Builders of assembly, dispensing, marking and inspection machines need a hollow rotary table actuator of the common 130 mm size. It turns a fixture about one axis, endlessly in both directions, and stops it accurately. The fixture's wires and air tubes pass through its open centre. The customer fits a 400 W servo, which must stay on the machine's side. The machine's plate is open 65 mm wide from the table's axis out to one edge. This is a mid-priced product: precision comes first, but cost counts.

| Item | Target or limit |
|---|---|
| Yearly volume | 800 |
| Ratio, speeds | 10:1; 2,000 rpm in, 200 rpm at the table |
| Table torque | 20 N m |
| Payload | 50 kg |
| Thrust toward the machine; tilting moment | 2,450 N; 50 N m |
| Backlash at 20 °C | 2 arcmin at most |
| Repeatability, approached from one side | 20 arcsec |
| Run-out of fixture register | 0.02 mm |
| Clear bore | at least 55 mm |
| Envelope, with all that turns, without motor | 185 x 160 x 90 mm |
| Mass without motor | 3 kg at most |
| Environment | IP50, -10 to 60 °C |
| Fixture | register 92 H7, 3 mm deep; six M5 on a 104 mm circle; two 5 H7 dowels on it, midway between screws |
| Machine | four M8 on a 110 mm square; two 5 mm dowels, 90 x 120 mm apart |
| Servo | 60 mm square, pilot 50, four M4 on 70 mm, shaft 14 x 30; 1.27 N m rated, 3.8 N m peak |
| Home sensing | slotted sensor on a side wall, 5 mm slot centred 7 mm off it, or a proximity switch |

**Design reasoning**

### What the table has to carry

The payload weighs 50 x 9.81 = 490 N, so the 2,450 N thrust governs. The 50 N m tilting moment can act with it. At the table, 20 N m asks 2 N m of the input before losses, or about 2.1 to 2.3 N m with them. The servo's rated 1.27 N m gives at most 12.7 N m; after losses and some reserve I count on 10 N m. Its 3.8 N m peak could put 38 N m on the table. I size the drive to survive that, but the driver has to be limited to keep the table within 20 N m.

### A motor beside the hole

The motor can't stand on the table's axis, because the cables go there. A belt is the cheap way to offset it. In the 185 mm length, a 120 mm pulley and the 60 mm motor leave 185 - 60 - 30 = 95 mm between centres. The small pulley is then 12 mm across and wrapped by 111 degrees. That is under four teeth of 3 mm pitch, too few for a stiff drive.

A two-stage gear would allow a stouter pinion, but adds a shaft and the play of a second mesh. I take one helical stage, 11 teeth into 110. Centres of 63.5 mm put the side of the 60 mm input block 33.5 mm from the table's axis, 2.5 mm clear of a 62 mm bore.

### One row of rollers for every direction

Two 80 x 100 x 10 ball bearings would take thrust and tilt. They need 20 mm of height, where the inner seal and the housing leave 13.5 mm. The stack would grow from 81 to about 88 mm, nearly all that is allowed, and four more rings with their fits would add to the run-out. A bought crossed roller bearing would save grinding, but adds two rings, their clamping and their fits to the run-out. I grind the vees straight into the output ring and the fixed sleeve.

Forty-four rollers of 5 x 4.8 mm lie on an 86 mm circle, alternately crossed. Twenty-two take thrust: 2,450 / (22 x sin 45°) = 157 N each. Tilt adds about 150 N to the worst one. At some 310 N over the 3.6 mm of flank between land and relief the pressure is about 1,100 MPa, which hardened 100Cr6 bears easily.

Both rings are in one piece, so the rollers enter through an 8 mm radial hole; their diagonal is 6.9 mm. A plug closes it, held by a taper pin. The plug is pinned in before the race is ground, so the race runs on through it, and the taper brings it back to the same place after loading.

### Eleven teeth that last

Module 1 and a helix of 17.7 degrees fill the 63.5 mm centres exactly. Eleven teeth would be undercut, so the pinion has a profile shift of +0.4 and the gear -0.4. Both are 16MnCr5, hobbed, carburised and then ground on the flanks to ISO 1328 grade 5. Flank pressure is estimated at 820 MPa at 20 N m, still to be tested.

The tooth force at 20 N m is 20 / 0.0577 = 346 N along the pitch circle, with 110 N of thrust from the helix. At the servo's peak the radial and tangential forces together come to about 700 N. The pinion's 9.1 mm neck then bends at 700 x 5.8 / 74 = 55 MPa, or about 63 MPa with the helix's thrust. The notch there and the bending of the tooth roots have still to be worked out for that peak.

The outer seal passes over the pinion's tip, so no bearing fits there and the pinion is overhung. I put a 6202 in the block's foot, 12.5 mm from mid-tooth, and a 6904 18.5 mm further on. The 6202 carries 370 x 31 / 18.5 = 620 N at 20 N m. It is held both ways, while the 6904's outer ring slides against a 130 N wave spring. That exceeds the helix's 110 N, so the end play stays closed up to 20 N m, but at the servo's peak in one direction only.

### Backlash that can be set

The tooth thinning totals 0.019 mm, or 1.2 arcmin at the table. Machined centres wouldn't hold that on every unit. The block's foot therefore sits in a seat 0.3 mm longer than it is wide. A set screw in the end wall pushes the block toward the gear before its four M5 screws are tightened. At 5 N m they clamp with about 20 kN; friction of 0.15 holds 3,000 N against the 700 N tooth force.

### Taking the customer's motor

A keyed shaft would add play at every reversal. Instead, a one-screw clamp closes a four-fingered socket and a split bush on the plain 14 mm shaft. It is estimated to hold 15 N m, four times the servo's peak, to be tested. The screw is reached through either of two plugged holes in the motor flange. A pin keeps the slack clamp in line with them, and stops clamp and bush from leaving with the motor.

### Grease in, dust out

One lip seal runs on the ring's 114 mm outside, another on the sleeve's 78 mm end. O-rings close the joints of sleeve and block, and sealant the loading plug. Races and teeth share one fill of grease.

### Making 800 a year

At this number, moulds and castings don't pay for parts that need precise seats anyway. Housing, block and flange are milled from 6061-T6 and anodised. The bearing seats are masked; the housing's pads and the motor's face and pilot are cut bright afterwards. Ring and sleeve are turned from 100Cr6, hardened at race and seal track, and ground. The grinding wheel needs run-out grooves at the vees' points and at the shoulders. The input hub is 42CrMo4. Its journals are ground after the pinion is pressed in, because that fit swells the one under the 6202. The home flag is laser-cut and bent from 1 mm stainless sheet.

Rollers, spacers, seals, ball bearings, springs, pins and screws are bought. The two lip seals are thin sections, moulded to order.

### Cables and home

The actuator has no wiring of its own. Fixture lines go through the 62 mm bore; to turn endlessly they need a slip ring and a rotary air joint, which aren't included. The flag's leg runs 7 mm off the side wall, amid the sensor's slot, with 2 mm free on each side. Tapped holes take that sensor, or the bracket of a proximity switch on the nose.

### Assembly and service

1. Set the sleeve in the ring, then load rollers and spacers. Fit plug and taper pin, then both seals, then the gear, which shuts the pin in.
2. Press pinion into hub, pin it and grind the journals. Build the shaft into its block.
3. Press the main bearing into the housing and fit its six M4 screws.
4. Wind the block into mesh, set the backlash to 1.2 arcmin at the tightest place of the table's turn and tighten it.
5. Add bush, clamp, motor flange and flag.

The motor comes off without opening the grease space. One sleeve screw lies partly under the block, so the main bearing comes out only after the block.

### Check against the brief

- **Volume:** 800 a year suits these processes. **Cost:** not costed; flank grinding is likely to be outside work, and has to be priced along with the ground races and moulded seals.
- **Ratio and speed:** 110 / 11 = 10, met; heating at 200 rpm is to be tested.
- **Torque:** the servo reaches 20 N m only for seconds, to start and brake. Without pause it gives about 10 N m, so continuous 20 N m is missed. Will 10 N m without pause do for the buyer? If not, the servo must be rated for about 2.3 N m. Such motors usually have an 80 mm face, whose side would stand 63.5 - 40 = 23.5 mm from the table's axis, inside the 55 mm clear bore, so gear and housing would have to grow too. The life of the tooth flanks is to be tested.
- **Payload, thrust, tilt:** met at the rollers by calculation, with about 1,100 MPa at the worst one, before the rollers' preload, against the 4,000 MPa that ISO 76 allows at rest; the housing's deflection is to be tested.
- **Backlash:** 1.2 arcmin at 20 °C as designed, set on each unit at the tightest place of the turn. The gear's run-out changes it round a turn, so the worst place is to be tested. The aluminium housing moves more than the steel gears: the cold takes 1.0 arcmin at -10 °C, and 60 °C adds 1.4. A mean play of 1 arcmin would just close at -10 °C, and with run-out the tightest place would bind; as set, 0.2 arcmin is left there. Within the limit, 2 - 1.2 = 0.8 arcmin remains for run-out. The gear's fit on the ring allows 0.035 mm, which alone takes 2 x 0.035 x 0.38 / 57.7 = 0.00046 rad, or 1.6 arcmin, so its teeth are trued to the race before the pin holes are ground; what run-out remains is to be measured. At 60 °C the teeth have up to 2 + 1.4 = 3.4 arcmin of play, and a 6202 loose in its seat adds to it.
- **Repeatability and run-out:** to be tested. Race and register tolerances add up to about 0.015 mm of run-out.
- **Bore:** 62 mm against at least 55, met.
- **Envelope:** 166 x 145 x 81 mm with the flag's sweep, within 185 x 160 x 90, met.
- **Mass:** estimated at 2.5 kg against 3 at most, met; to be weighed.
- **IP50 and temperature:** to be tested, cold running above all.
- **Fixture, machine, servo and sensor:** register, holes and pilot are drawn to the brief's sizes, and the flag to its sensor's slot, so all given patterns are met. The 60 mm block passes through the plate's 65 mm opening and holds the servo on the machine's side.

Three weak spots remain. The 6202's press fit in the aluminium block is slight: half the units lose it by about 36 °C, and nearly all by 60 °C. To stay tight, the outer ring must be bonded in or its seat lined with steel; neither is in the model yet. The side sensor's holes leave only about 1.3 mm of wall to the grease, so the manual must limit the screws' reach to the 4 mm of thread. The thin flag will bend if it is knocked, and still needs thicker sheet or a guard.

### Torque that doesn't last

Room for a larger servo isn't in the model that follows, and holds up its release until the buyer has answered. The play holds it up too, until a unit turns freely at -10 °C and keeps within 2 arcmin at 20 °C.

design.py (build123d, millimetres) builds the pieces and their assembly, and ends with product, the parts list, where each made piece names the folder of its shop programs. Its other words: bodies: what moves as one, the first standing still; joins: how the copies of a body hold; joints: a tree, each at 0 in the pose drawn; flexible: thin and springy; couples: gears, screws, belts and cables; order: each copy with the way it comes from, and how far; show: about six seconds of the product at work; stands: false if it is held, hung or bolted down; mounted: what a wall, door or bench holds; part_of: the larger machine; yearly: how many are made in a year; spec: the ratings, loads, sizes and flows of such a product; lead: screwed in along its way; tools: tool points with their payload; tolerances: datums, sizes and fits that matter, by piece. Part 1 of 2:

FILE: design.py
"""Hollow rotary table actuator, size 130, 10:1, without motor. It lies on its output face."""
from math import acos, asin, atan, cos, degrees, hypot, pi, radians, sin, sqrt, tan

from build123d import *


# ---- Shop sizes
EDGE = 0.3  # broken edges
LEAD_IN = 0.5  # mouths of seats, ends of spigots
FIT = 0.02  # off the shaft of a register
UNDERCUT_W, UNDERCUT_DEPTH = 1.3, 0.2  # run-out for the grinding wheel at a shoulder
DRILL_POINT = 140
PITCH = {2.5: 0.45, 3: 0.5, 4: 0.7, 5: 0.8, 8: 1.25}
TAP_DRILL = {2.5: 2.05, 3: 2.5, 4: 3.3, 5: 4.2, 8: 6.8}
CLEARANCE = {3: 3.4, 4: 4.5, 5: 5.5}
COUNTERBORE = {3: 6, 4: 7.4, 5: 9.2}
CAP_HEAD = {3: (5.5, 2.5), 4: (7, 3), 5: (8.5, 4)}  # ISO 4762: across the head, key

# ---- Gear stage
CENTRES = 63.5
MODULE, PRESSURE_ANGLE = 1, 20
PINION_TEETH, GEAR_TEETH = 11, 110
RATIO = GEAR_TEETH / PINION_TEETH
HELIX = degrees(acos(MODULE * (PINION_TEETH + GEAR_TEETH) / 2 / CENTRES))  # pinion right-handed, gear left-handed
SHIFT = 0.4  # plus on the pinion, minus on the gear
BACKLASH = 0.0096  # off each wheel's teeth: 1.2 arcmin at the table, of which the cold takes 1.0 at -10 C
TOOTH_GRADE, CROWN = 5, 0.004  # ISO 1328: the flanks are ground after hardening, the pinion's with a crown along the tooth that isn't drawn
TIP_CUT = 0.15  # off the pinion's tips, so that they keep a tough core
PINION_PITCH_D, GEAR_PITCH_D = 2 * CENTRES / (RATIO + 1), 2 * CENTRES * RATIO / (RATIO + 1)
PINION_TIP_D, GEAR_TIP_D = PINION_PITCH_D + 2 * MODULE * (1 + SHIFT) - 2 * TIP_CUT, GEAR_PITCH_D + 2 * MODULE * (1 - SHIFT)
PINION_LEAD = pi * PINION_PITCH_D / tan(radians(HELIX))

# ---- Crossed roller bearing
RACE_D, RACE_Z = 86, 12.5  # pitch circle, and its height over the output face
ROLLERS, ROLLER_D, ROLLER_L = 44, 5, 4.8
SPACER_D, SPACER_T = 4.6, 1.1  # leaves 0.9 mm of play round the whole circle
RACE_DEPTH = ROLLER_D / sqrt(2)  # pitch circle to the point of each 90 degree vee
RACE_GAP = 1  # between the rings' lands
RELIEF_W, RELIEF_DEPTH = 1, 0.3  # run-out for the grinding wheel at the point of the vee

# ---- Seals
SEAL_W, SEAL_PRESS, LIP_PRESS = 4, 0.25, 0.8  # lip seals: width, and interference on the diameter at the seat and at the lip
LIP_AT, LIP_W = 2.6, 0.3  # from the face toward the air
LIP_SLOPE = tan(radians(30))  # of the lead-ins that a lip rides up
ORING_CORD, GROOVE_W, GROOVE_DEPTH = 1.5, 2.1, 1.15  # under the block and round the sleeve: squeezed 23%

RING_D, RING_H = 114, 21
RING_LEAD = 2  # the outer seal comes on from the gear's end, so that its lip passes no hole
RING_TOP_D = RING_D - 2 * RING_LEAD * LIP_SLOPE
REGISTER_D, REGISTER_DEPTH = 92, 7.5  # the fixture uses the first 3 mm; sleeve and inner seal lie 0.5 deeper
RING_BORE = RACE_D + RACE_GAP
LOAD_CIRCLE, LOAD_HOLES, LOAD_M, LOAD_DEPTH = 104, 6, 5, 8
LOAD_START = 180 / LOAD_HOLES  # the dowel holes lie between two load holes
DOWEL_D, LOAD_DOWEL_DEPTH = 5, 6
GEAR_BORE, GEAR_SPIGOT_H = 92, 3.5
GEAR_CIRCLE, GEAR_SCREWS, GEAR_M, GEAR_START, GEAR_THREAD = 101, 6, 3, 15, 4.3
PIN_D, GEAR_PIN_ANGLE, GEAR_PIN_L, GEAR_PIN_DEPTH = 4, 45, 10, 5
PIN_TIGHT = PIN_D - 0.01  # for m6 pins, ground through gear and ring as they are screwed together, with the teeth trued to the race
FLAG_M, FLAG_SCREW_ANGLE, FLAG_SCREW_Z, FLAG_THREAD = 3, 11, 7.5, 5

# ---- Loading plug: pinned in the ring before the race is ground, so that the race runs on through it
PLUG_D, PLUG_FIT, PLUG_ANGLE = 8, 0.01, 120
PLUG_END = RING_D / 2 - EDGE / 2  # just under the ring's skin
PLUG_PIN_Z, PLUG_PIN_L, PIN_TAPER = 2.5, 18, 1 / 50  # ISO 2339 taper pin: it draws the plug back to the same place, and the ring gear shuts it in
PULLER_M, PULLER_DEPTH = 3, 4  # for the rod that sets and draws the plug

# ---- Ring gear: z = 0 lies on the output ring
GEAR_W, GEAR_HEAD_DEPTH, GEAR_SCREW_L = 8, 3.5, 8

# ---- Sleeve: z = 0 is its free end
BORE, SLEEVE_D, SLEEVE_H, SLEEVE_Z = 62, 78, 24.5, 3.5
SLEEVE_LEAD = 1.5  # for the inner seal's lip
SLEEVE_END_D = SLEEVE_D - 2 * SLEEVE_LEAD * LIP_SLOPE
LAND_D, LAND_W, LAND_FILLET = RACE_D - RACE_GAP, 8, 0.6
SLEEVE_CIRCLE, SLEEVE_SCREWS, SLEEVE_M, SLEEVE_SCREW_L, SLEEVE_THREAD = 71, 6, 4, 14, 9.5  # lengths

# ---- Housing: z = 0 is the boss's face
HOUSING_Z, HOUSING_H = 15, 24
PLATE, PLATE_R = 130, 10
BOSS_D, BOSS_H, SCALLOP_R = 141, 10, 8.5
NOSE_R, NOSE_BLEND, NECK_R = 19.5, 10, 4.5
PAD, PAD_R, PAD_H = 30, 5, 0.5
BACK = HOUSING_H - PAD_H  # the face between the pads
MOUNT_SQUARE, MOUNT_D = 110, 9
MOUNT_DOWELS = [(-45, 60), (45, -60)]
HOUSING_BORE = 62.5
SEAL_D = 126
CAVITY_D, CAVITY_DEPTH = 118, 15
SLEEVE_SEAT = SLEEVE_Z + SLEEVE_H - HOUSING_Z
HUB_D, HUB_DEPTH = 91, 10.5  # the block's two inner screws end blind in it
RIM_D, RIM_DEPTH, RIM_GROOVE_AT = 85, 6, 7.5  # the rim centres the sleeve and holds its O-ring
NOTCH_W, NOTCH_DEPTH, NOTCH_R = 7.6, 4.5, 1.5
SEAT_D, SEAT_DEPTH, MESH_TRAVEL = 40, 9, 0.3  # the block slides this far along the line of centres to set the backlash
ADJUSTER_M, ADJUSTER_L, ADJUSTER_Z = 4, 8, 19  # set screw that pushes the block toward the gear
POCKET_D, POCKET_ROOF = 17, 5  # round the pinion
ORING_D = 42  # round the seat
SENSOR_M, SENSOR_THREAD = 2.5, 4
NOSE_SENSOR_X, NOSE_SENSOR_SPAN = 76, 14  # for the bracket of a proximity switch, which looks at the flag's leg from outside
SIDE_SENSOR_Z, SIDE_SENSOR_SPAN, SENSOR_SLOT_AT = 9.4, 19, 7  # for a T-shaped slotted sensor, type EE-SX672, whose 5 mm slot is centred 7 off the wall

# ---- Bearing block: z = 0 lies on the housing
BLOCK, BLOCK_R, BLOCK_H = 60, 4, 20.5
BLOCK_Z = HOUSING_Z + BACK
FOOT_H, FOOT_FIT, COLLAR_H, THROAT_D = 8.5, 0.05, 4.5, 30  # its two spigots, and the bore under the bearings
# The pinion's bearing sits in the foot, close over the teeth, and is held both ways on both rings.
FRONT_BORE, FRONT_D, FRONT_W, FRONT_AT = 15, 35, 11, -6.5  # 6202
FRONT_SEAT_D = FRONT_D - 0.02
# The outer ring of the other slides in its seat, and a wave spring under it takes the play out of both.
BEARING_BORE, BEARING_D, BEARING_W, BEARING_AT = 20, 37, 9, 13  # 6904
SPRING_H, SPRING_FREE, SPRING_T, SPRING_W, SPRING_WAVES = 2, 3.9, 0.5, 3.6, 3  # 130 N as fitted, more than the helix's thrust at 20 N m
SHIM_T = 1  # the spring's steel seat
SHIM_AT = BEARING_AT - SPRING_H - SHIM_T
BORE_CLIP_D, BORE_CLIP_T, CLIP_PLAY = 37, 1.5, 0.1  # DIN 472 groove
BLOCK_SPAN, BLOCK_M, BLOCK_SCREW_L, BLOCK_GRIP, BLOCK_HOLE, BLOCK_THREAD = (49, 32), 5, 20, 12.5, 5.8, 8.7

# ---- Motor flange: z = 0 lies on the block. Motor face for a 60 frame, 400 W servo: pilot 50, M4 on 70, shaft 14 x 30
FLANGE_H, FLANGE_BORE = 22, 48
FLANGE_Z = BLOCK_Z + BLOCK_H
PILOT_D, PILOT_DEPTH = 50, 5
MOTOR_CIRCLE, MOTOR_M, MOTOR_THREAD, MOTOR_SHAFT, MOTOR_SHAFT_L = 70, 4, 8, 14, 30
FLANGE_SPAN, FLANGE_M, FLANGE_SCREW_L, FLANGE_GRIP, FLANGE_THREAD = (31, 51), 4, 20, 12, 9.5  # lengths
ACCESS_M, ACCESS_PLUG_L, ACCESS_SUNK = 8, 6, 1.5
ACCESS_THREAD = 9.5  # ends inside the wall, so that a plug can't work its way in to the clamp

# ---- Clamp and bush: z = 0 is the end toward the bearings
CLAMP_D, CLAMP_H, CLAMP_Z = 39, 10, 64
CLAMP_FLAT, CLAMP_FLAT_ANGLE = 18, 32  # takes out part of the screw side's unbalance
CLAMP_LIP, CLAMP_LIP_D = 1.5, 17.2  # the lip rests on the socket's end
SLIT_W, SLIT_END, SAW_D = 1, 15.5, 100  # the slit ends in the saw's arc where wire would cut it straight
CLAMP_M, CLAMP_SCREW_AT, CLAMP_SCREW_L, CLAMP_SCREW_SEAT = 4, 14, 14, 4
KEEPER_D, KEEPER_L, KEEPER_HOLE, KEEPER_ANGLE = 2, 12, 2.5, -45  # spring pin, tight in the clamp and loose in socket and bush: keeps them in place while slack
KEEPER_Z = CLAMP_Z + CLAMP_H / 2
ACCESS_Z = CLAMP_Z + CLAMP_H / 2 - FLANGE_Z
BUSH_D, BUSH_H, BUSH_FIT = 17, 11, 0.01  # a close fit, so that the clamp bends little
BUSH_Z = CLAMP_Z + CLAMP_H - BUSH_H

# ---- Pinion shaft: z = 0 is the pinion's end. Its shank lies under the roots, so that hob and grinding wheel run out freely
PINION_W, PINION_CHAMFER = 9, 0.6
SHAFT_Z = RING_H - (PINION_W - GEAR_W) / 2
SHANK_BORE, SHANK_PRESS, SHANK_L, SHANK_LEAD = 9.5, 0.025, 20, 1
SHANK_D, SHAFT_L = SHANK_BORE + SHANK_PRESS, PINION_W + SHANK_L
CROSS_PIN_D, CROSS_PIN_L, CROSS_PIN_AT = 3, 18, 16.5  # spring pin, drilled through hub and shank once they are pressed together

# ---- Input hub: z = 0 lies on the ends of the pinion's teeth. Its journals are ground with the pinion pressed in
INPUT_HUB_Z = SHAFT_Z + PINION_W
JOURNAL_PRESS = 0.01
FRONT_JOURNAL_D, FRONT_JOURNAL_AT = FRONT_BORE + JOURNAL_PRESS, BLOCK_Z + FRONT_AT - INPUT_HUB_Z
WAIST_D, WAIST_AT = 20, FRONT_JOURNAL_AT + FRONT_W
SHOULDER_D, SHOULDER_W = 23, 1.5
JOURNAL_D, JOURNAL_AT = BEARING_BORE + JOURNAL_PRESS, BLOCK_Z + BEARING_AT - INPUT_HUB_Z
FRONT_CLIP_D, FRONT_CLIP_T, SHAFT_CLIP_D, SHAFT_CLIP_T = 14.3, 1, 19, 1.2  # DIN 471 grooves
SOCKET_D, SOCKET_AT, SOCKET_SLIT = 19.5, BUSH_Z - INPUT_HUB_Z, 9
INPUT_HUB_L = CLAMP_Z + CLAMP_H - CLAMP_LIP - INPUT_HUB_Z
SHAFT_HOLE_D, SHAFT_HOLE_AT = 14.5, FLANGE_Z + FLANGE_H - MOTOR_SHAFT_L - 1.5 - INPUT_HUB_Z

# ---- Home flag: x = 0 lies on the ring, z = 0 at its screws
FLAG_T, FLAG_BEND_R = 1, 1
FLAG_BASE_H, FLAG_WING, FLAG_CORNER = 7, 9.5, 1.5
FLAG_W, FLAG_RISE, FLAG_LEG = 5, 6, 12
FLAG_REACH = (PLATE - RING_D + FLAG_T) / 2 + SENSOR_SLOT_AT  # the leg runs amid the side sensor's slot
FLAG_KNEE = RING_D / 2 * tan(radians(FLAG_SCREW_ANGLE / 2))  # where each wing bends to lie on the ring
FLAG_SCREW_L = 5

# ---- Pose
INPUT_ANGLE = 22
TABLE_ANGLE = -(INPUT_ANGLE + (RING_H - SHAFT_Z) * 360 / PINION_LEAD) / RATIO  # teeth in mesh

DOWN = (Align.CENTER, Align.CENTER, Align.MAX)
UP = (Align.CENTER, Align.CENTER, Align.MIN)


# ---------------------------------------------------------------- features
def polar(radius, angle):
    return radius * cos(radians(angle)), radius * sin(radians(angle))


def on_circle(diameter, count, start=0):
    return [polar(diameter / 2, start + k * 360 / count) for k in range(count)]


def corners(x_span, y_span, x=0):
    return [(x + i * x_span / 2, j * y_span / 2) for i, j in ((1, 1), (-1, 1), (-1, -1), (1, -1))]


def upward(points, z):
    """Places for holes in a face that looks up."""
    return [Pos(x, y, z) for x, y in points]


def downward(points, z):
    """Places for holes in a face that looks down."""
    return [Pos(x, y, z) * Rot(180, 0, 0) for x, y in points]


def radial(angle, radius, z):
    """A place on a round wall, looking outward."""
    return Rot(0, 0, angle) * Pos(radius, 0, z) * Rot(0, 90, 0)


def drilled_depth(size, thread):
    """The tap drill goes two and a half pitches deeper than the thread."""
    return round(thread + 2.5 * PITCH[size], 1)


def hole(diameter, depth, mouth=0):
    Cylinder(diameter / 2, depth, align=DOWN, mode=Mode.SUBTRACT)
    if mouth:
        Cone(diameter / 2, diameter / 2 + mouth, mouth, align=DOWN, mode=Mode.SUBTRACT)


def blind_hole(diameter, depth, mouth=0):
    """It ends in the drill's point."""
    hole(diameter, depth, mouth)
    with Locations((0, 0, -depth)):
        Cone(0, diameter / 2, diameter / 2 / tan(radians(DRILL_POINT / 2)), align=DOWN, mode=Mode.SUBTRACT)


def tapped_hole(size, thread, mouth=EDGE):
    hole(size, thread, mouth)
    blind_hole(TAP_DRILL[size], drilled_depth(size, thread))


def groove(inner, outer, width, plane):
    """A ring between two diameters, cut from the plane upward."""
    with BuildSketch(plane) as ring:
        Circle(outer / 2)
        Circle(inner / 2, mode=Mode.SUBTRACT)
    extrude(ring.sketch, width, mode=Mode.SUBTRACT)


def rims(part, z, *diameters):
    """The round edges of these diameters at height z."""
    return [e for e in part.edges().filter_by(GeomType.CIRCLE).filter_by_position(Axis.Z, z, z) if any(abs(2 * e.radius - d) < 1e-3 for d in diameters)]


def section(points):
    """A section in the XZ plane through (radius, z) points."""
    with BuildSketch(Plane.XZ) as half:
        Polygon(*points, align=None)
    return half.sketch


def race(side, z):
    """The vee at height z with its relief, from the pitch circle outward (side 1) or inward (side -1)."""
    half = [(0, RACE_DEPTH), (RACE_DEPTH - RELIEF_W / 2, RELIEF_W / 2), (RACE_DEPTH + RELIEF_DEPTH, RELIEF_W / 2)]
    return [(RACE_D / 2 + side * r, z - side * h) for r, h in half] + [(RACE_D / 2 + side * r, z + side * h) for r, h in reversed(half)]


def taper_bore(z):
    """The diameter of the hole for the plug's pin, at height z over the output face."""
    return PIN_TIGHT + (z - PLUG_PIN_Z) * PIN_TAPER


def helical_teeth(teeth, shift, tip_d, width, hand):
    """A wheel with involute teeth from z = 0 up; one tooth starts on +X."""
    helix, normal = radians(HELIX), radians(PRESSURE_ANGLE)
    pitch_r = MODULE * teeth / cos(helix) / 2
    base_r = pitch_r / hypot(1, tan(normal) / cos(helix))
    tip_r, root_r = tip_d / 2, pitch_r - MODULE * (1.25 - shift)
    thickness = (MODULE * (pi / 2 + 2 * shift * tan(normal)) - BACKLASH) / cos(helix)

    def involute(r):
        return tan(acos(base_r / r)) - acos(base_r / r)

    def half_tooth(r):
        return degrees(thickness / 2 / pitch_r + involute(pitch_r) - involute(r))

    foot_r = max(base_r, root_r + 0.25 * MODULE)
    radii = [foot_r + (tip_r - foot_r) * (k / 5) ** 1.5 for k in range(6)]
    step = 360 / teeth
    with BuildLine() as tooth:
        Spline([polar(r, -half_tooth(r)) for r in radii])
        ThreePointArc(polar(tip_r, -half_tooth(tip_r)), (tip_r, 0), polar(tip_r, half_tooth(tip_r)))
        Spline([polar(r, half_tooth(r)) for r in reversed(radii)])
        ThreePointArc(polar(foot_r, half_tooth(foot_r)), polar(root_r, step / 2), polar(foot_r, step - half_tooth(foot_r)))
    outline = Face(Wire([edge.rotate(Axis.Z, k * step) for k in range(teeth) for edge in tooth.edges()]))
    return Solid.extrude_linear_with_rotation(outline, (0, 0, 0), (0, 0, width), hand * degrees(width * tan(helix) / pitch_r))


MOUNT_HOLES = corners(MOUNT_SQUARE, MOUNT_SQUARE)
SLEEVE_HOLES = on_circle(SLEEVE_CIRCLE, SLEEVE_SCREWS)
LOAD_TAPS = on_circle(LOAD_CIRCLE, LOAD_HOLES, LOAD_START)
LOAD_DOWELS = on_circle(LOAD_CIRCLE, 2)
GEAR_HOLES = on_circle(GEAR_CIRCLE, GEAR_SCREWS, GEAR_START)
GEAR_PINS = on_circle(GEAR_CIRCLE, 2, GEAR_PIN_ANGLE)
PLUG_PIN = polar(LOAD_CIRCLE / 2, PLUG_ANGLE)
BLOCK_HOLES = corners(*BLOCK_SPAN)
BLOCK_TAPS = corners(*BLOCK_SPAN, CENTRES)
FLANGE_HOLES = corners(*FLANGE_SPAN)
MOTOR_TAPS = on_circle(MOTOR_CIRCLE, 4, 45)
NOSE_TAPS = [(NOSE_SENSOR_X, side * NOSE_SENSOR_SPAN / 2) for side in (1, -1)]
SIDE_TAPS = [Pos(-PLATE / 2, side * SIDE_SENSOR_SPAN / 2, SIDE_SENSOR_Z) * Rot(0, -90, 0) for side in (1, -1)]
FLAG_TAPS = [radial(side * FLAG_SCREW_ANGLE, RING_D / 2, FLAG_SCREW_Z) for side in (1, -1)]
ADJUSTER_TAP = radial(0, CENTRES + BLOCK / 2, ADJUSTER_Z)
ACCESS_TAPS = [Rot(0, 0, angle) * Pos(BLOCK / 2, CLAMP_SCREW_AT, ACCESS_Z) * Rot(0, 90, 0) for angle in (180, 0)]
CLAMP_SCREW = Pos(-CLAMP_SCREW_AT, CLAMP_SCREW_SEAT, CLAMP_H / 2) * Rot(-90, 0, 0)


# ---------------------------------------------------------------- made pieces
def plate_outline():
    with BuildSketch() as outline:
        RectangleRounded(PLATE, PLATE, PLATE_R)
        with Locations((CENTRES, 0)):
            RectangleRounded(BLOCK, BLOCK, BLOCK_R)
        fillet([v for v in outline.vertices() if abs(v.X - PLATE / 2) < 1e-6 and abs(abs(v.Y) - BLOCK / 2) < 1e-6], NECK_R)
    return outline.sketch


def boss_outline():
    """The boss with its nose, before the plate's sides cut it."""
    with BuildSketch() as outline:
        Circle(BOSS_D / 2)
        with Locations((CENTRES, 0)):
            Circle(NOSE_R)
        fillet([v for v in outline.vertices() if v.X > 0 and abs(v.Y) > 1], NOSE_BLEND)
        with Locations(MOUNT_HOLES):
            Circle(SCALLOP_R, mode=Mode.SUBTRACT)
    return outline.sketch


def bore_outline():
    """The bore, with a notch for the head of each sleeve screw."""
    with BuildSketch() as outline:
        Circle(HOUSING_BORE / 2)
        with PolarLocations(SLEEVE_CIRCLE / 4, SLEEVE_SCREWS):
            SlotCenterToCenter(SLEEVE_CIRCLE / 2, NOTCH_W)
        fillet([v for v in outline.vertices() if abs(hypot(v.X, v.Y) - HOUSING_BORE / 2) < 1e-6], NOTCH_R)
    return outline.sketch


def pad_outlines():
    with BuildSketch() as pads:
        with GridLocations(PLATE, PLATE, 2, 2):
            RectangleRounded(2 * PAD, 2 * PAD, PAD_R)
    return pads.sketch


def make_housing():
    with BuildPart() as housing:
        extrude(plate_outline(), BACK)
        extrude(Pos(0, 0, BACK) * (pad_outlines() & plate_outline()), PAD_H, dir=(0, 0, 1))
        extrude(plate_outline() - boss_outline(), BOSS_H, dir=(0, 0, 1), mode=Mode.SUBTRACT)

        # seal seat, gear cavity, and the hub whose register centres the sleeve
        revolve(section([(0, 0), (SEAL_D / 2, 0), (SEAL_D / 2, SEAL_W), (CAVITY_D / 2, SEAL_W), (CAVITY_D / 2, CAVITY_DEPTH), (HUB_D / 2, CAVITY_DEPTH),
                         (HUB_D / 2, HUB_DEPTH), (RIM_D / 2, HUB_DEPTH), (RIM_D / 2, RIM_DEPTH), (SLEEVE_D / 2, RIM_DEPTH), (SLEEVE_D / 2, SLEEVE_SEAT),
                         (HOUSING_BORE / 2, SLEEVE_SEAT), (HOUSING_BORE / 2, BACK), (0, BACK)]), Axis.Z, mode=Mode.SUBTRACT)
        chamfer(rims(housing, 0, SEAL_D) + rims(housing, RIM_DEPTH, SLEEVE_D), LEAD_IN)
        groove(BORE, SLEEVE_D + 2 * GROOVE_DEPTH, GROOVE_W, Plane.XY.offset(RIM_GROOVE_AT))

        # sleeve screws
        extrude(Pos(0, 0, BACK) * bore_outline(), NOTCH_DEPTH, dir=(0, 0, -1), mode=Mode.SUBTRACT)
        with Locations(upward(SLEEVE_HOLES, BACK)):
            hole(CLEARANCE[SLEEVE_M], BACK - SLEEVE_SEAT)

        # seat of the bearing block, O-ring groove and pinion pocket
        with BuildSketch(Plane.XY.offset(BACK)):
            with Locations((CENTRES, 0)):
                SlotCenterToCenter(MESH_TRAVEL, SEAT_D)
        extrude(amount=-SEAT_DEPTH, mode=Mode.SUBTRACT)
        chamfer([e for e in housing.edges().filter_by_position(Axis.Z, BACK, BACK) if hypot(e.center().X - CENTRES, e.center().Y) < ORING_D / 2], EDGE)
        groove(ORING_D, ORING_D + 2 * GROOVE_W, GROOVE_DEPTH, Plane((CENTRES, 0, BACK - GROOVE_DEPTH)))
        with Locations((CENTRES, 0, BACK)):
            hole(POCKET_D, BACK - POCKET_ROOF)
        with Locations(upward(BLOCK_TAPS, BACK)):
            tapped_hole(BLOCK_M, BLOCK_THREAD)
        with Locations(ADJUSTER_TAP):
            hole(ADJUSTER_M, BLOCK / 2, EDGE)

        # mounting holes for M8 bolts, dowel holes 5 H7, sensor holes
        with Locations(upward(MOUNT_HOLES, HOUSING_H)):
            hole(MOUNT_D, HOUSING_H - BOSS_H, EDGE)
        with Locations(upward(MOUNT_DOWELS, HOUSING_H)):
            hole(DOWEL_D, HOUSING_H - BOSS_H, EDGE)
        with Locations(downward(NOSE_TAPS, 0) + SIDE_TAPS):
            tapped_hole(SENSOR_M, SENSOR_THREAD, mouth=0)
    return housing.part


def make_output_ring():
    top, spigot = RING_H + GEAR_SPIGOT_H, GEAR_BORE - FIT
    with BuildPart() as ring:
        revolve(section([(REGISTER_D / 2, 0), (RING_D / 2, 0), (RING_D / 2, RING_H - RING_LEAD), (RING_TOP_D / 2, RING_H), (spigot / 2, RING_H),
                         (spigot / 2, top), (RING_BORE / 2, top), (RING_BORE / 2, REGISTER_DEPTH), (REGISTER_D / 2, REGISTER_DEPTH)]), Axis.Z)
        chamfer(rims(ring, 0, RING_D, REGISTER_D) + rims(ring, top, spigot), LEAD_IN)
        chamfer(rims(ring, top, RING_BORE), EDGE)
        fillet(rims(ring, REGISTER_DEPTH, REGISTER_D) + rims(ring, RING_H, spigot), LEAD_IN)
        revolve(section(race(1, RACE_Z)), Axis.Z, mode=Mode.SUBTRACT)

        # output face: register 92 H7, six M5 and two 5 H7 on a 104 circle
        with Locations(downward(LOAD_TAPS, 0)):
            tapped_hole(LOAD_M, LOAD_DEPTH)
        with Locations(downward(LOAD_DOWELS, 0)):
            blind_hole(DOWEL_D, LOAD_DOWEL_DEPTH, EDGE)

        # loading hole, and the hole for its plug's pin
        with Locations(radial(PLUG_ANGLE, RING_D / 2, RACE_Z)):
            hole(PLUG_D, (RING_D - RACE_D) / 2, EDGE)
        with Locations(PLUG_PIN):
            Cone(taper_bore(0) / 2, taper_bore(RING_H) / 2, RING_H, align=UP, mode=Mode.SUBTRACT)
        chamfer([e for z in (0, RING_H) for e in rims(ring, z, taper_bore(z))], EDGE)

        # gear screws and pins
        with Locations(upward(GEAR_HOLES, RING_H)):
            tapped_hole(GEAR_M, GEAR_THREAD)
        with Locations(upward(GEAR_PINS, RING_H)):
            blind_hole(PIN_TIGHT, GEAR_PIN_DEPTH + 1, EDGE)

        with Locations(FLAG_TAPS):
            tapped_hole(FLAG_M, FLAG_THREAD)
    return ring.part


def make_sleeve():
    middle = RACE_Z - SLEEVE_Z
    low, high, foot = middle - LAND_W / 2, middle + LAND_W / 2, SLEEVE_D - FIT
    neck, ramp = SLEEVE_D - 2 * UNDERCUT_DEPTH, UNDERCUT_W - 2 * UNDERCUT_DEPTH
    with BuildPart() as sleeve:
        revolve(section([(BORE / 2, 0), (SLEEVE_END_D / 2, 0), (SLEEVE_D / 2, SLEEVE_LEAD), (SLEEVE_D / 2, low - UNDERCUT_W), (neck / 2, low - ramp), (neck / 2, low), (LAND_D / 2, low),
                         (LAND_D / 2, high), (neck / 2, high), (neck / 2, high + ramp), (foot / 2, high + UNDERCUT_W), (foot / 2, SLEEVE_H), (BORE / 2, SLEEVE_H)]), Axis.Z)
        fillet(rims(sleeve, low, neck) + rims(sleeve, high, neck), LAND_FILLET)
        chamfer(rims(sleeve, 0, BORE) + rims(sleeve, SLEEVE_H, BORE, foot), LEAD_IN)
        chamfer(rims(sleeve, low, LAND_D) + rims(sleeve, high, LAND_D), EDGE)
        revolve(section(race(-1, middle)), Axis.Z, mode=Mode.SUBTRACT)
        with Locations(upward(SLEEVE_HOLES, SLEEVE_H)):
            tapped_hole(SLEEVE_M, SLEEVE_THREAD)
    return sleeve.part


def make_loading_plug():
    """It lies along X, as far from Z as it sits in the ring. Its end carries on the race."""
    relief = RACE_DEPTH + RELIEF_DEPTH
    with BuildPart() as plug:
        with BuildSketch(Plane.YZ.offset(RING_BORE / 2)):
            Circle((PLUG_D - PLUG_FIT) / 2)
        extrude(amount=PLUG_END - RING_BORE / 2)
        chamfer(plug.faces().sort_by(Axis.X)[0].edges(), EDGE)
        revolve(section(race(1, 0)), Axis.Z, mode=Mode.SUBTRACT)
        with Locations((RACE_D / 2, 0, 0)):  # the relief is milled straight across
            Box(2 * relief, 2 * PLUG_D, RELIEF_W, mode=Mode.SUBTRACT)
        with Locations((LOAD_CIRCLE / 2, 0, 0)):
            Cone(taper_bore(RACE_Z - PLUG_D) / 2, taper_bore(RACE_Z + PLUG_D) / 2, 2 * PLUG_D, mode=Mode.SUBTRACT)
        with Locations(radial(0, PLUG_END, 0)):
            hole(PULLER_M, PULLER_DEPTH, EDGE)
    return plug.part


def make_ring_gear():
    with BuildPart() as gear:
        add(helical_teeth(GEAR_TEETH, -SHIFT, GEAR_TIP_D, GEAR_W, -1))
        with Locations(downward([(0, 0)], 0)):
            hole(GEAR_BORE, GEAR_W, LEAD_IN)
        with Locations(upward(GEAR_HOLES, GEAR_W)):
            hole(CLEARANCE[GEAR_M], GEAR_W)
            hole(COUNTERBORE[GEAR_M], GEAR_HEAD_DEPTH)
        with Locations(upward(GEAR_PINS, GEAR_W)):
            hole(PIN_TIGHT, GEAR_W, EDGE)
    return gear.part


def make_pinion_shaft():
    tip, neck, end = PINION_TIP_D / 2, SHANK_BORE / 2 - UNDERCUT_DEPTH, SHANK_D / 2 - EDGE
    with BuildPart() as shaft:
        add(helical_teeth(PINION_TEETH, SHIFT, PINION_TIP_D, PINION_W, 1))
        revolve(section([(tip - 2 * PINION_CHAMFER, -PINION_CHAMFER), (tip + PINION_CHAMFER, -PINION_CHAMFER), (tip + PINION_CHAMFER, 2 * PINION_CHAMFER)]), Axis.Z,
                mode=Mode.SUBTRACT)  # the teeth slide into mesh by this end
        revolve(section([(0, PINION_W), (neck, PINION_W), (neck, PINION_W + UNDERCUT_W), (SHANK_D / 2, PINION_W + UNDERCUT_W), (SHANK_D / 2, SHAFT_L - SHANK_LEAD),
                         (end, SHAFT_L), (0, SHAFT_L)]), Axis.Z)
        with Locations(radial(0, SHANK_D, PINION_W + CROSS_PIN_AT)):
            hole(CROSS_PIN_D, 2 * SHANK_D)
    return shaft.part


def make_input_hub():
    shoulder, socket = JOURNAL_AT - SHOULDER_W, SOCKET_D - FIT
    point = (SHAFT_HOLE_D - SHANK_BORE) / 2 / tan(radians(DRILL_POINT / 2))
    with BuildPart() as hub:
        revolve(section([(SHANK_BORE / 2, 0), (FRONT_JOURNAL_D / 2, 0), (FRONT_JOURNAL_D / 2, WAIST_AT), (WAIST_D / 2, WAIST_AT), (WAIST_D / 2, shoulder),
                         (SHOULDER_D / 2, shoulder), (SHOULDER_D / 2, JOURNAL_AT), (JOURNAL_D / 2, JOURNAL_AT), (JOURNAL_D / 2, SOCKET_AT - EDGE), (socket / 2, SOCKET_AT),
                         (socket / 2, INPUT_HUB_L), (BUSH_D / 2, INPUT_HUB_L), (BUSH_D / 2, SOCKET_AT), (SHAFT_HOLE_D / 2, SOCKET_AT), (SHAFT_HOLE_D / 2, SHAFT_HOLE_AT),
                         (SHANK_BORE / 2, SHAFT_HOLE_AT - point)]), Axis.Z)
        chamfer(rims(hub, 0, SHANK_BORE, FRONT_JOURNAL_D) + rims(hub, INPUT_HUB_L, socket, BUSH_D), EDGE)

        # at each journal, a run-out for the grinding wheel and the groove for DIN 471
        groove(FRONT_BORE - 2 * UNDERCUT_DEPTH, SHOULDER_D, UNDERCUT_W, Plane.XY.offset(WAIST_AT - UNDERCUT_W))
        groove(FRONT_CLIP_D, SHOULDER_D, FRONT_CLIP_T + CLIP_PLAY, Plane.XY.offset(FRONT_JOURNAL_AT - FRONT_CLIP_T))
        groove(BEARING_BORE - 2 * UNDERCUT_DEPTH, SHOULDER_D, UNDERCUT_W, Plane.XY.offset(JOURNAL_AT))
        groove(SHAFT_CLIP_D, SHOULDER_D, SHAFT_CLIP_T + CLIP_PLAY, Plane.XY.offset(JOURNAL_AT + BEARING_W - CLIP_PLAY))

        # holes for the pinion's cross pin and for the clamp's pin
        with Locations(radial(0, WAIST_D / 2, CROSS_PIN_AT)):
            hole(CROSS_PIN_D, WAIST_D)
        with Locations(radial(KEEPER_ANGLE, SOCKET_D / 2, KEEPER_Z - INPUT_HUB_Z)):
            hole(KEEPER_HOLE, SOCKET_D / 2)

        # two cuts part the socket into four fingers; they are sawn before it is ground and not after
        with Locations(Pos(0, 0, INPUT_HUB_L), Pos(0, 0, INPUT_HUB_L) * Rot(0, 0, 90)):
            Box(SHOULDER_D, SLIT_W, SOCKET_SLIT, align=DOWN, mode=Mode.SUBTRACT)
    return hub.part


def make_bearing_block():
    top, clip = BLOCK_H + COLLAR_H, FRONT_AT + FRONT_W + BORE_CLIP_T
    with BuildPart() as block:
        with BuildSketch():
            RectangleRounded(BLOCK, BLOCK, BLOCK_R)
        extrude(amount=BLOCK_H)
        chamfer(block.edges().filter_by(Plane.XY), EDGE)

        # spigots for the housing and the motor flange, both bearing seats, groove for DIN 472
        Cylinder((SEAT_D - FOOT_FIT) / 2, FOOT_H, align=DOWN)
        with Locations((0, 0, BLOCK_H)):
            Cylinder((FLANGE_BORE - FIT) / 2, COLLAR_H, align=UP)
        with Locations((0, 0, top)):
            hole(THROAT_D, top + FOOT_H)
            hole(BEARING_D, top - SHIM_AT, LEAD_IN)
        with Locations((0, 0, SHIM_AT)):
            hole(FRONT_SEAT_D, SHIM_AT - FRONT_AT, EDGE)
        with Locations((0, 0, clip)):
            hole(BORE_CLIP_D, BORE_CLIP_T + CLIP_PLAY)
        chamfer(rims(block, top, FLANGE_BORE - FIT) + rims(block, -FOOT_H, SEAT_D - FOOT_FIT), LEAD_IN)

        # its own screws, in holes wide enough to set the backlash, and the flange's
        with Locations(upward(BLOCK_HOLES, BLOCK_H)):
            hole(BLOCK_HOLE, BLOCK_H)
            hole(COUNTERBORE[BLOCK_M], BLOCK_H - BLOCK_GRIP)
        with Locations(upward(FLANGE_HOLES, BLOCK_H)):
            tapped_hole(FLANGE_M, FLANGE_THREAD)
    return block.part


def make_motor_flange():
    with BuildPart() as flange:
        with BuildSketch():
            RectangleRounded(BLOCK, BLOCK, BLOCK_R)
        extrude(amount=FLANGE_H)
        chamfer(flange.edges().filter_by(Plane.XY), EDGE)
        with Locations(downward([(0, 0)], 0)):
            hole(FLANGE_BORE, FLANGE_H, LEAD_IN)

        # motor face of a 60 frame servo
        with Locations((0, 0, FLANGE_H)):
            hole(PILOT_D, PILOT_DEPTH, EDGE)
        with Locations(upward(MOTOR_TAPS, FLANGE_H)):
            tapped_hole(MOTOR_M, MOTOR_THREAD)

        with Locations(upward(FLANGE_HOLES, FLANGE_H)):
            hole(CLEARANCE[FLANGE_M], FLANGE_H)
            hole(COUNTERBORE[FLANGE_M], FLANGE_H - FLANGE_GRIP)

        # a key reaches the clamp screw through either of these
        with Locations(ACCESS_TAPS):
            hole(ACCESS_M, ACCESS_THREAD)
            hole(TAP_DRILL[ACCESS_M], BLOCK / 2 - CLAMP_SCREW_AT)
    return flange.part


def make_clamp():
    with BuildPart() as clamp:
        revolve(section([(SOCKET_D / 2, 0), (CLAMP_D / 2, 0), (CLAMP_D / 2, CLAMP_H), (CLAMP_LIP_D / 2, CLAMP_H),
                         (CLAMP_LIP_D / 2, CLAMP_H - CLAMP_LIP), (SOCKET_D / 2, CLAMP_H - CLAMP_LIP)]), Axis.Z)
        chamfer(rims(clamp, 0, SOCKET_D, CLAMP_D) + rims(clamp, CLAMP_H, CLAMP_D), EDGE)
        with Locations(radial(CLAMP_FLAT_ANGLE, CLAMP_FLAT, CLAMP_H / 2)):
            Box(CLAMP_D, CLAMP_D, CLAMP_D, align=UP, mode=Mode.SUBTRACT)

        # screw across the slit
        with Locations(CLAMP_SCREW):
            Cylinder(COUNTERBORE[CLAMP_M] / 2, CLAMP_D / 2, align=UP, mode=Mode.SUBTRACT)
            hole(CLEARANCE[CLAMP_M], CLAMP_SCREW_SEAT)
            hole(CLAMP_M, CLAMP_D)
        with Locations(radial(KEEPER_ANGLE, CLAMP_D / 2, KEEPER_Z - CLAMP_Z)):
            hole(KEEPER_D, CLAMP_D / 2)

        # one saw cut opens one side and leaves a hinge on the other
        with BuildSketch(Plane.XZ):
            with Locations((SLIT_END - SAW_D / 2, CLAMP_H / 2)):
                Circle(SAW_D / 2)
        extrude(amount=SLIT_W / 2, both=True, mode=Mode.SUBTRACT)
    return clamp.part


def make_reducing_bush():
    with BuildPart() as bush:
        with BuildSketch():
            Circle((BUSH_D - BUSH_FIT) / 2)
            Circle(MOTOR_SHAFT / 2, mode=Mode.SUBTRACT)  # 14 H7 for the servo's shaft
        extrude(amount=BUSH_H)
        chamfer(rims(bush, 0, BUSH_D - BUSH_FIT) + rims(bush, BUSH_H, MOTOR_SHAFT), EDGE)
        Box(BUSH_D, SLIT_W, BUSH_H, align=(Align.MAX, Align.CENTER, Align.MIN), mode=Mode.SUBTRACT)
        with Locations(radial(KEEPER_ANGLE, BUSH_D / 2, KEEPER_Z - BUSH_Z)):
            hole(KEEPER_HOLE, BUSH_D / 2)
    return bush.part


def make_home_flag():
    wing_x, wing_y = polar(FLAG_WING, 90 + FLAG_SCREW_ANGLE)
    with BuildPart() as flag:
        # foot: two wings bent to lie on the ring
        with BuildSketch():
            with BuildLine():
                FilletPolyline((wing_x, -FLAG_KNEE - wing_y), (0, -FLAG_KNEE), (0, FLAG_KNEE), (wing_x, FLAG_KNEE + wing_y), radius=FLAG_BEND_R)
                offset(amount=FLAG_T, side=Side.RIGHT)
            make_face()
        extrude(amount=FLAG_BASE_H / 2, both=True)
        fillet([e for e in flag.edges().filter_by(Plane.XY) if abs(e.length - FLAG_T) < 1e-3 and abs(e.center().Y) > FLAG_WING], FLAG_CORNER)
        with Locations([Pos(-RING_D / 2, 0, 0) * radial(side * FLAG_SCREW_ANGLE, RING_D / 2 + FLAG_T, 0) for side in (1, -1)]):
            hole(CLEARANCE[FLAG_M], FLAG_T)

        # arm, and the leg that passes through the home sensor's slot
        with BuildSketch(Plane.XZ):
            with BuildLine():
                FilletPolyline((0, -FLAG_BASE_H / 2), (0, -FLAG_RISE), (FLAG_REACH, -FLAG_RISE), (FLAG_REACH, FLAG_LEG - FLAG_RISE), radius=FLAG_BEND_R + FLAG_T)
                offset(amount=FLAG_T, side=Side.LEFT)
            make_face()
        extrude(amount=FLAG_W / 2, both=True)
    return flag.part


# ---------------------------------------------------------------- bought pieces
def key_socket(z, across, depth):
    with BuildSketch(Plane.XY.offset(z)) as hexagon:
        RegularPolygon(across / 2, 6, major_radius=False)
    extrude(hexagon.sketch, -depth, mode=Mode.SUBTRACT)


def make_cap_screw(size, length):
    head, key = CAP_HEAD[size]
    with BuildPart() as screw:
        Cylinder(size / 2, length, align=DOWN)
        Cylinder(head / 2, size, align=UP)
        chamfer(rims(screw, -length, size) + rims(screw, size, head), size / 10)
        key_socket(size, key, 0.55 * size)
    return screw.part


def make_flag_screw():
    head, height = 5.6, 2.4  # ISO 7045
    with BuildPart() as screw:
        Cylinder(FLAG_M / 2, FLAG_SCREW_L, align=DOWN)
        Cylinder(head / 2, height, align=UP)
        fillet(rims(screw, height, head), height / 2)
        chamfer(rims(screw, -FLAG_SCREW_L, FLAG_M), EDGE)
        with Locations(Pos(0, 0, height), Pos(0, 0, height) * Rot(0, 0, 90)):
            Box(3, 0.7, 1.4, align=DOWN, mode=Mode.SUBTRACT)
    return screw.part


def make_set_screw(size, length):
    with BuildPart() as screw:
        Cylinder(size / 2, length, align=DOWN)
        chamfer(rims(screw, -length, size), PITCH[size] / 2)
        key_socket(0, size / 2, 2)
    return screw.part


def make_pin(length):
    with BuildPart() as pin:
        Cylinder(PIN_D / 2, length, align=UP)
        chamfer(pin.edges().filter_by(GeomType.CIRCLE), EDGE)
    return pin.part


def make_taper_pin():
    with BuildPart() as pin:
        Cone(PIN_D / 2, (PIN_D + PLUG_PIN_L * PIN_TAPER) / 2, PLUG_PIN_L, align=UP)
        chamfer(pin.edges().filter_by(GeomType.CIRCLE), EDGE)
    return pin.part


def make_spring_pin(diameter, length):
    """As it sits in its hole."""
    with BuildPart() as pin:
        Cylinder(diameter / 2, length, align=DOWN)
        chamfer(pin.edges().filter_by(GeomType.CIRCLE), diameter / 10)
        hole(0.6 * diameter, length)
        Box(diameter, diameter / 10, length, align=(Align.MIN, Align.CENTER, Align.MAX), mode=Mode.SUBTRACT)
    return pin.part


def make_roller():
    with BuildPart() as roller:
        Cylinder(ROLLER_D / 2, ROLLER_L)
        chamfer(roller.edges().filter_by(GeomType.CIRCLE), 0.2)
    return roller.part


def make_roller_spacer():
    with BuildPart() as spacer:  # its dished faces are drawn flat
        Cylinder(SPACER_D / 2, SPACER_T)
    return spacer.part


def make_lip_seal(shaft, seat):
    """As sold, before it is pressed in. z = 0 is the face toward the air; the lip, with its garter spring, points to the grease."""
    a, b, w, lip = shaft / 2, (seat + SEAL_PRESS) / 2, SEAL_W, (shaft - LIP_PRESS) / 2
    with BuildPart() as seal:
        revolve(section([(a + 0.3, 0), (b, 0), (b, w - 0.5), (b - 0.4, w), (b - 1.4, w), (b - 1.4, 1.2), (a + 1.6, 1.2), (a + 1.4, 1.9), (a + 2.5, 2.4),
                         (a + 2.5, w - 0.4), (a + 0.5, w - 0.4), (lip, LIP_AT + LIP_W), (lip, LIP_AT), (a + 0.5, 1.1), (a + 0.3, 0.6)]), Axis.Z)
        with BuildSketch():  # sunk band with ribs
            Circle(b - 1.2)
            Circle(a + 1.6, mode=Mode.SUBTRACT)
            with PolarLocations((a + b) / 2, 8):
                Rectangle(b - a, 1, mode=Mode.SUBTRACT)
        extrude(amount=0.3, mode=Mode.SUBTRACT)
    return seal.part


def make_bearing_inner(bore, outside, width):
    with BuildPart() as ring:
        with BuildSketch():
            Circle(bore / 2 + 0.15 * (outside - bore))
            Circle(bore / 2, mode=Mode.SUBTRACT)
        extrude(amount=width)
        chamfer(rims(ring, 0, bore) + rims(ring, width, bore), EDGE)
    return ring.part


def make_bearing_outer(bore, outside, width):
    """With the balls and both seals."""
    wall, sunk = 0.15 * (outside - bore), 0.4
    inside, land = bore / 2 + wall + 0.05, outside / 2 - wall
    with BuildPart() as ring:
        revolve(section([(inside, sunk), (land, sunk), (land, 0), (outside / 2, 0), (outside / 2, width), (land, width), (land, width - sunk), (inside, width - sunk)]), Axis.Z)
        chamfer(rims(ring, 0, outside) + rims(ring, width, outside), EDGE)
    return ring.part


def make_wave_spring():
    """It stands on z = 0, and is drawn 0.2 into the bearing that it presses on."""
    radius, rise = (BEARING_D - SPRING_W) / 2 - 0.2, SPRING_H + 0.2 - SPRING_T
    with BuildPart() as spring:
        for angle in range(5, 360, 5):
            height = SPRING_T / 2 + rise * sin(radians(SPRING_WAVES * angle / 2)) ** 2
            with BuildSketch(Plane((*polar(radius, angle), height), x_dir=(*polar(1, angle), 0), z_dir=(*polar(1, angle + 90), 0))):
                Rectangle(SPRING_W, SPRING_T)
        loft()
    return spring.part


def make_bearing_shim():
    with BuildPart() as shim:
        with BuildSketch():
            Circle((BEARING_D - 0.2) / 2)
            Circle(13, mode=Mode.SUBTRACT)
        extrude(amount=SHIM_T)
    return shim.part


def make_retaining_ring(groove_d, thickness, back, lug, side):
    """Seated in its groove; it stands outward (side 1) or inward (side -1), widest opposite its lugs."""
    seat, gap = groove_d / 2, lug
    with BuildPart() as ring:
        with BuildSketch():
            with Locations((-side * back / 4, 0)):
                free = Circle(seat + side * back * 3 / 4, mode=Mode.PRIVATE)
            seated = Circle(seat, mode=Mode.PRIVATE)
            add(free - seated if side > 0 else seated - free)
            eyes = [polar(seat + side * (lug / 2 + 0.05), turn * degrees(asin(gap * 0.8 / (seat + side * lug / 2)))) for turn in (1, -1)]
            with Locations(eyes):
                Circle(lug / 2 - 0.1)
                Circle(lug / 5, mode=Mode.SUBTRACT)
            Rectangle(groove_d, gap, align=(Align.MIN, Align.CENTER), mode=Mode.SUBTRACT)
        extrude(amount=thickness)
    return ring.part


def make_o_ring(bore, cord):
    with BuildPart() as ring:
        with BuildSketch(Plane.XZ):
            with Locations(((bore + cord) / 2, 0)):
                Circle(cord / 2)
        revolve(axis=Axis.Z)
    return ring.part

# ---------------------------------------------------------------- assembly
TABLE = Rot(0, 0, TABLE_ANGLE)
INPUT_AXIS = Pos(CENTRES, 0, 0)
INPUT = INPUT_AXIS * Rot(0, 0, INPUT_ANGLE)
LOADING = TABLE_ANGLE + PLUG_ANGLE
ROLLER_STEP = 360 / ROLLERS
SPACER_TILT = degrees(atan(sin(radians(ROLLER_STEP / 2))))  # it then lies flat on both its rollers
FRONT_Z, BEARING_Z = BLOCK_Z + FRONT_AT, BLOCK_Z + BEARING_AT

if __name__ == "__main__":
    roller, spacer, gear_pin, flag_screw, access_plug = make_roller(), make_roller_spacer(), make_pin(GEAR_PIN_L), make_flag_screw(), make_set_screw(ACCESS_M, ACCESS_PLUG_L)
    sleeve_screw, gear_screw = make_cap_screw(SLEEVE_M, SLEEVE_SCREW_L), make_cap_screw(GEAR_M, GEAR_SCREW_L)
    block_screw, flange_screw = make_cap_screw(BLOCK_M, BLOCK_SCREW_L), make_cap_screw(FLANGE_M, FLANGE_SCREW_L)
    assembly = Compound(children=[
        Pos(0, 0, HOUSING_Z) * make_housing(),  # Housing-1
        Pos(0, 0, SLEEVE_Z) * make_sleeve(),  # Sleeve-1
        Pos(0, 0, HOUSING_Z + RIM_GROOVE_AT + GROOVE_W / 2) * make_o_ring(SLEEVE_D, ORING_CORD),  # Sleeve O-ring-1
        *[place * sleeve_screw for place in upward(SLEEVE_HOLES, BLOCK_Z - NOTCH_DEPTH)],  # Sleeve screw
        Pos(0, 0, HOUSING_Z) * make_lip_seal(RING_D, SEAL_D),  # Outer seal-1
        TABLE * make_output_ring(),  # Output ring-1
        Rot(0, 0, LOADING) * Pos(0, 0, RACE_Z) * make_loading_plug(),  # Loading plug-1
        TABLE * Pos(*PLUG_PIN, PLUG_PIN_Z) * make_taper_pin(),  # Plug pin-1
        *[Rot(0, 0, LOADING + k * ROLLER_STEP) * Pos(RACE_D / 2, 0, RACE_Z) * Rot(0, 45 * (-1) ** k, 0) * roller for k in range(ROLLERS)],  # Roller
        *[Rot(0, 0, LOADING + (k + 0.5) * ROLLER_STEP) * Pos(RACE_D / 2, 0, RACE_Z) * Rot(90 + SPACER_TILT * (-1) ** k, 0, 0) * spacer for k in range(ROLLERS)],  # Roller spacer
        TABLE * Pos(0, 0, REGISTER_DEPTH - SEAL_W) * make_lip_seal(SLEEVE_D, REGISTER_D),  # Inner seal-1
        TABLE * Pos(0, 0, RING_H) * make_ring_gear(),  # Ring gear-1
        *[TABLE * place * gear_screw for place in upward(GEAR_HOLES, RING_H + GEAR_W - GEAR_HEAD_DEPTH)],  # Gear screw
        *[TABLE * place * gear_pin for place in upward(GEAR_PINS, RING_H - GEAR_PIN_DEPTH)],  # Gear pin
        TABLE * Pos(RING_D / 2, 0, FLAG_SCREW_Z) * make_home_flag(),  # Home flag-1
        *[TABLE * place * Pos(0, 0, FLAG_T) * flag_screw for place in FLAG_TAPS],  # Flag screw
        INPUT_AXIS * Pos(0, 0, BLOCK_Z - GROOVE_DEPTH / 2) * make_o_ring(ORING_D, ORING_CORD),  # O-ring-1
        INPUT_AXIS * Pos(0, 0, BLOCK_Z) * make_bearing_block(),  # Bearing block-1
        *[place * block_screw for place in upward(BLOCK_TAPS, BLOCK_Z + BLOCK_GRIP)],  # Block screw
        radial(0, CENTRES + (SEAT_D - FOOT_FIT) / 2 + ADJUSTER_L, HOUSING_Z + ADJUSTER_Z) * make_set_screw(ADJUSTER_M, ADJUSTER_L),  # Backlash screw-1
        INPUT * Pos(0, 0, SHAFT_Z) * make_pinion_shaft(),  # Pinion shaft-1
        INPUT * Pos(0, 0, INPUT_HUB_Z) * make_input_hub(),  # Input hub-1
        INPUT * radial(0, CROSS_PIN_L / 2, INPUT_HUB_Z + CROSS_PIN_AT) * make_spring_pin(CROSS_PIN_D, CROSS_PIN_L),  # Pinion pin-1
        INPUT * Pos(0, 0, FRONT_Z) * make_bearing_inner(FRONT_BORE, FRONT_D, FRONT_W),  # Pinion bearing inner ring-1
        INPUT_AXIS * Pos(0, 0, FRONT_Z) * make_bearing_outer(FRONT_BORE, FRONT_D, FRONT_W),  # Pinion bearing outer ring-1
        INPUT * Pos(0, 0, FRONT_Z - FRONT_CLIP_T) * make_retaining_ring(FRONT_CLIP_D, FRONT_CLIP_T, 2.2, 3.6, 1),  # Pinion retaining ring-1
        INPUT_AXIS * Pos(0, 0, FRONT_Z + FRONT_W) * make_retaining_ring(BORE_CLIP_D, BORE_CLIP_T, 3.4, 5.4, -1),  # Bore retaining ring-1
        INPUT_AXIS * Pos(0, 0, BLOCK_Z + SHIM_AT) * make_bearing_shim(),  # Bearing shim-1
        INPUT_AXIS * Pos(0, 0, BEARING_Z - SPRING_H) * make_wave_spring(),  # Wave spring-1
        INPUT * Pos(0, 0, BEARING_Z) * make_bearing_inner(BEARING_BORE, BEARING_D, BEARING_W),  # Input bearing inner ring-1
        INPUT_AXIS * Pos(0, 0, BEARING_Z) * make_bearing_outer(BEARING_BORE, BEARING_D, BEARING_W),  # Input bearing outer ring-1
        INPUT * Pos(0, 0, BEARING_Z + BEARING_W) * make_retaining_ring(SHAFT_CLIP_D, SHAFT_CLIP_T, 2.6, 4, 1),  # Shaft retaining ring-1
        INPUT * Pos(0, 0, BUSH_Z) * make_reducing_bush(),  # Reducing bush-1
        INPUT * Pos(0, 0, CLAMP_Z) * make_clamp(),  # Clamp-1
        INPUT * Pos(0, 0, CLAMP_Z) * CLAMP_SCREW * make_cap_screw(CLAMP_M, CLAMP_SCREW_L),  # Clamp screw-1
        INPUT * radial(KEEPER_ANGLE, CLAMP_D / 2, KEEPER_Z) * make_spring_pin(KEEPER_D, KEEPER_L),  # Clamp pin-1
        INPUT_AXIS * Pos(0, 0, FLANGE_Z) * make_motor_flange(),  # Motor flange-1
        *[INPUT_AXIS * place * flange_screw for place in upward(FLANGE_HOLES, FLANGE_Z + FLANGE_GRIP)],  # Flange screw
        *[INPUT_AXIS * Pos(0, 0, FLANGE_Z) * place * Pos(0, 0, -ACCESS_SUNK) * access_plug for place in ACCESS_TAPS],  # Access plug
    ])


def copies(name, count):
    return [f"{name}-{k + 1}" for k in range(count)]


def outward(angle):
    return [*polar(1, angle), 0]


def loading_steps():
    """Rollers and spacers go in by the loading hole and are pushed round to their places, the farthest first."""
    steps = []
    for k in sorted(range(1 - ROLLERS, ROLLERS + 1), key=abs, reverse=True):
        step = {"put": [f"{'Roller spacer' if k % 2 else 'Roller'}-{k // 2 % ROLLERS + 1}"], "from": outward(LOADING), "travel": 20}
        if k:
            step["turn"] = {"at": [0, 0, RACE_Z], "axis": [0, 0, 1], "angle": -k * ROLLER_STEP / 2}
        steps.append(step)
    return steps


ABOVE, BELOW = [0, 0, 1], [0, 0, -1]
FRONT_BEARING, BALL_BEARING = "ball bearing 6202-2RS C3 15x35x11", "ball bearing 6904-2RS 20x37x9"

product = {
    "name": "Hollow rotary table actuator, size 130, 10:1",
    "yearly": 800,
    "pieces": {
        "Housing": {"folder": "housing", "material": "aluminium 6061-T6", "finish": "black anodised"},  # its pads are cut bright afterwards
        "Sleeve": {"folder": "sleeve", "material": "bearing steel 100Cr6", "finish": "steel"},
        "Output ring": {"folder": "output_ring", "material": "bearing steel 100Cr6", "finish": "steel"},
        "Loading plug": {"folder": "loading_plug", "material": "bearing steel 100Cr6", "finish": "steel"},
        "Ring gear": {"folder": "ring_gear", "material": "case-hardening steel 16MnCr5", "finish": "steel"},
        "Pinion shaft": {"folder": "pinion_shaft", "material": "case-hardening steel 16MnCr5", "finish": "steel"},
        "Input hub": {"folder": "input_hub", "material": "alloy steel 42CrMo4", "finish": "steel"},
        "Bearing block": {"folder": "bearing_block", "material": "aluminium 6061-T6", "finish": "black anodised"},
        "Motor flange": {"folder": "motor_flange", "material": "aluminium 6061-T6", "finish": "black anodised"},  # motor face and pilot are cut bright afterwards
        "Clamp": {"folder": "clamp", "material": "alloy steel 42CrMo4", "finish": "nickel"},
        "Reducing bush": {"folder": "reducing_bush", "material": "steel C45", "finish": "blackened steel"},
        "Home flag": {"folder": "home_flag", "material": "stainless steel 304", "finish": "stainless steel"},
        # Rollers are picked by diameter to preload the races. The two lip seals are thin sections that the seal maker moulds to order.
        "Roller": {"bought": "cylindrical bearing roller 5 x 4.8, grade G2", "material": "bearing steel 100Cr6", "finish": "steel", "grams": 0.74},
        "Roller spacer": {"bought": "crossed roller spacer for 5 mm rollers", "material": "PA6", "finish": "white plastic", "grams": 0.02},
        "Outer seal": {"bought": "rotary shaft lip seal 114x126x4 NBR", "material": "rubber NBR", "finish": "black rubber", "grams": 13},
        "Inner seal": {"bought": "rotary shaft lip seal 78x92x4 NBR", "material": "rubber NBR", "finish": "black rubber", "grams": 10},
        "O-ring": {"bought": f"ORING {ORING_D}x{ORING_CORD}", "material": "rubber NBR", "finish": "black rubber"},
        "Sleeve O-ring": {"bought": f"ORING {SLEEVE_D}x{ORING_CORD}", "material": "rubber NBR", "finish": "black rubber"},
        "Pinion bearing inner ring": {"bought": FRONT_BEARING, "material": "bearing steel 100Cr6", "finish": "steel", "grams": 13},
        "Pinion bearing outer ring": {"bought": FRONT_BEARING, "material": "bearing steel 100Cr6", "finish": "steel", "grams": 32},
        "Input bearing inner ring": {"bought": BALL_BEARING, "material": "bearing steel 100Cr6", "finish": "steel", "grams": 12},
        "Input bearing outer ring": {"bought": BALL_BEARING, "material": "bearing steel 100Cr6", "finish": "steel", "grams": 25},
        "Bearing shim": {"bought": "shim ring DIN 988 26x37x1", "material": "spring steel", "finish": "steel", "grams": 4},
        "Wave spring": {"bought": f"bearing preload wave spring for a {BEARING_D} bore, {SPRING_WAVES} waves, free height {SPRING_FREE}, 130 N at {SPRING_H}", "material": "spring steel",
                        "finish": "steel", "grams": 1.5, "flexible": True},
        "Pinion retaining ring": {"bought": "circlip DIN 471 15x1", "material": "spring steel", "finish": "blackened steel", "grams": 0.7, "flexible": True},
        "Shaft retaining ring": {"bought": "circlip DIN 471 20x1.2", "material": "spring steel", "finish": "blackened steel", "grams": 1.3, "flexible": True},
        "Bore retaining ring": {"bought": "circlip DIN 472 35x1.5", "material": "spring steel", "finish": "blackened steel", "grams": 3.5, "flexible": True},
        "Plug pin": {"bought": f"taper pin ISO 2339 A {PIN_D}x{PLUG_PIN_L}", "material": "steel C45", "finish": "steel", "grams": 1.9},
        "Pinion pin": {"bought": f"spring pin ISO 8752 {CROSS_PIN_D}x{CROSS_PIN_L}", "material": "spring steel", "finish": "blackened steel", "grams": 0.6},
        "Clamp pin": {"bought": f"spring pin ISO 8752 {KEEPER_D}x{KEEPER_L}", "material": "spring steel", "finish": "blackened steel", "grams": 0.2},
        "Gear pin": {"bought": f"ISO2338 {PIN_D}x{GEAR_PIN_L}"},
        # Cap screws are class 12.9. All screws go in with thread lock; the clamp screw and the plugs, which the user undoes, have a locking patch.
        # Heads that bear on aluminium are tightened to 2.5 N m (M4) and 5 N m (M5) only, which keeps it under 220 MPa.
        "Sleeve screw": {"bought": f"ISO4762 M{SLEEVE_M}x{SLEEVE_SCREW_L}", "finish": "blackened steel"},
        "Gear screw": {"bought": f"ISO4762 M{GEAR_M}x{GEAR_SCREW_L}", "finish": "blackened steel"},
        "Block screw": {"bought": f"ISO4762 M{BLOCK_M}x{BLOCK_SCREW_L}", "finish": "blackened steel"},
        "Flange screw": {"bought": f"ISO4762 M{FLANGE_M}x{FLANGE_SCREW_L}", "finish": "blackened steel"},
        "Clamp screw": {"bought": f"ISO4762 M{CLAMP_M}x{CLAMP_SCREW_L}", "finish": "blackened steel"},
        "Flag screw": {"bought": f"ISO7045 M{FLAG_M}x{FLAG_SCREW_L}", "finish": "stainless steel"},
        "Backlash screw": {"bought": f"ISO4026 M{ADJUSTER_M}x{ADJUSTER_L}", "finish": "blackened steel"},
        "Access plug": {"bought": f"ISO4026 M{ACCESS_M}x{ACCESS_PLUG_L}", "finish": "blackened steel"},
    },
    "bodies": {
        "frame": ["Housing-1"],
        "table": ["Output ring-1", "Loading plug-1", "Plug pin-1", "Inner seal-1", "Ring gear-1", *copies("Gear screw", GEAR_SCREWS), *copies("Gear pin", 2),
                  "Home flag-1", *copies("Flag screw", 2),
                  *copies("Roller", ROLLERS), *copies("Roller spacer", ROLLERS)],  # the roller set goes round at half the ring's speed
        "input": ["Pinion shaft-1", "Input hub-1", "Pinion pin-1", "Pinion bearing inner ring-1", "Pinion retaining ring-1", "Input bearing inner ring-1", "Shaft retaining ring-1",
                  "Reducing bush-1", "Clamp-1", "Clamp screw-1", "Clamp pin-1"],
    },
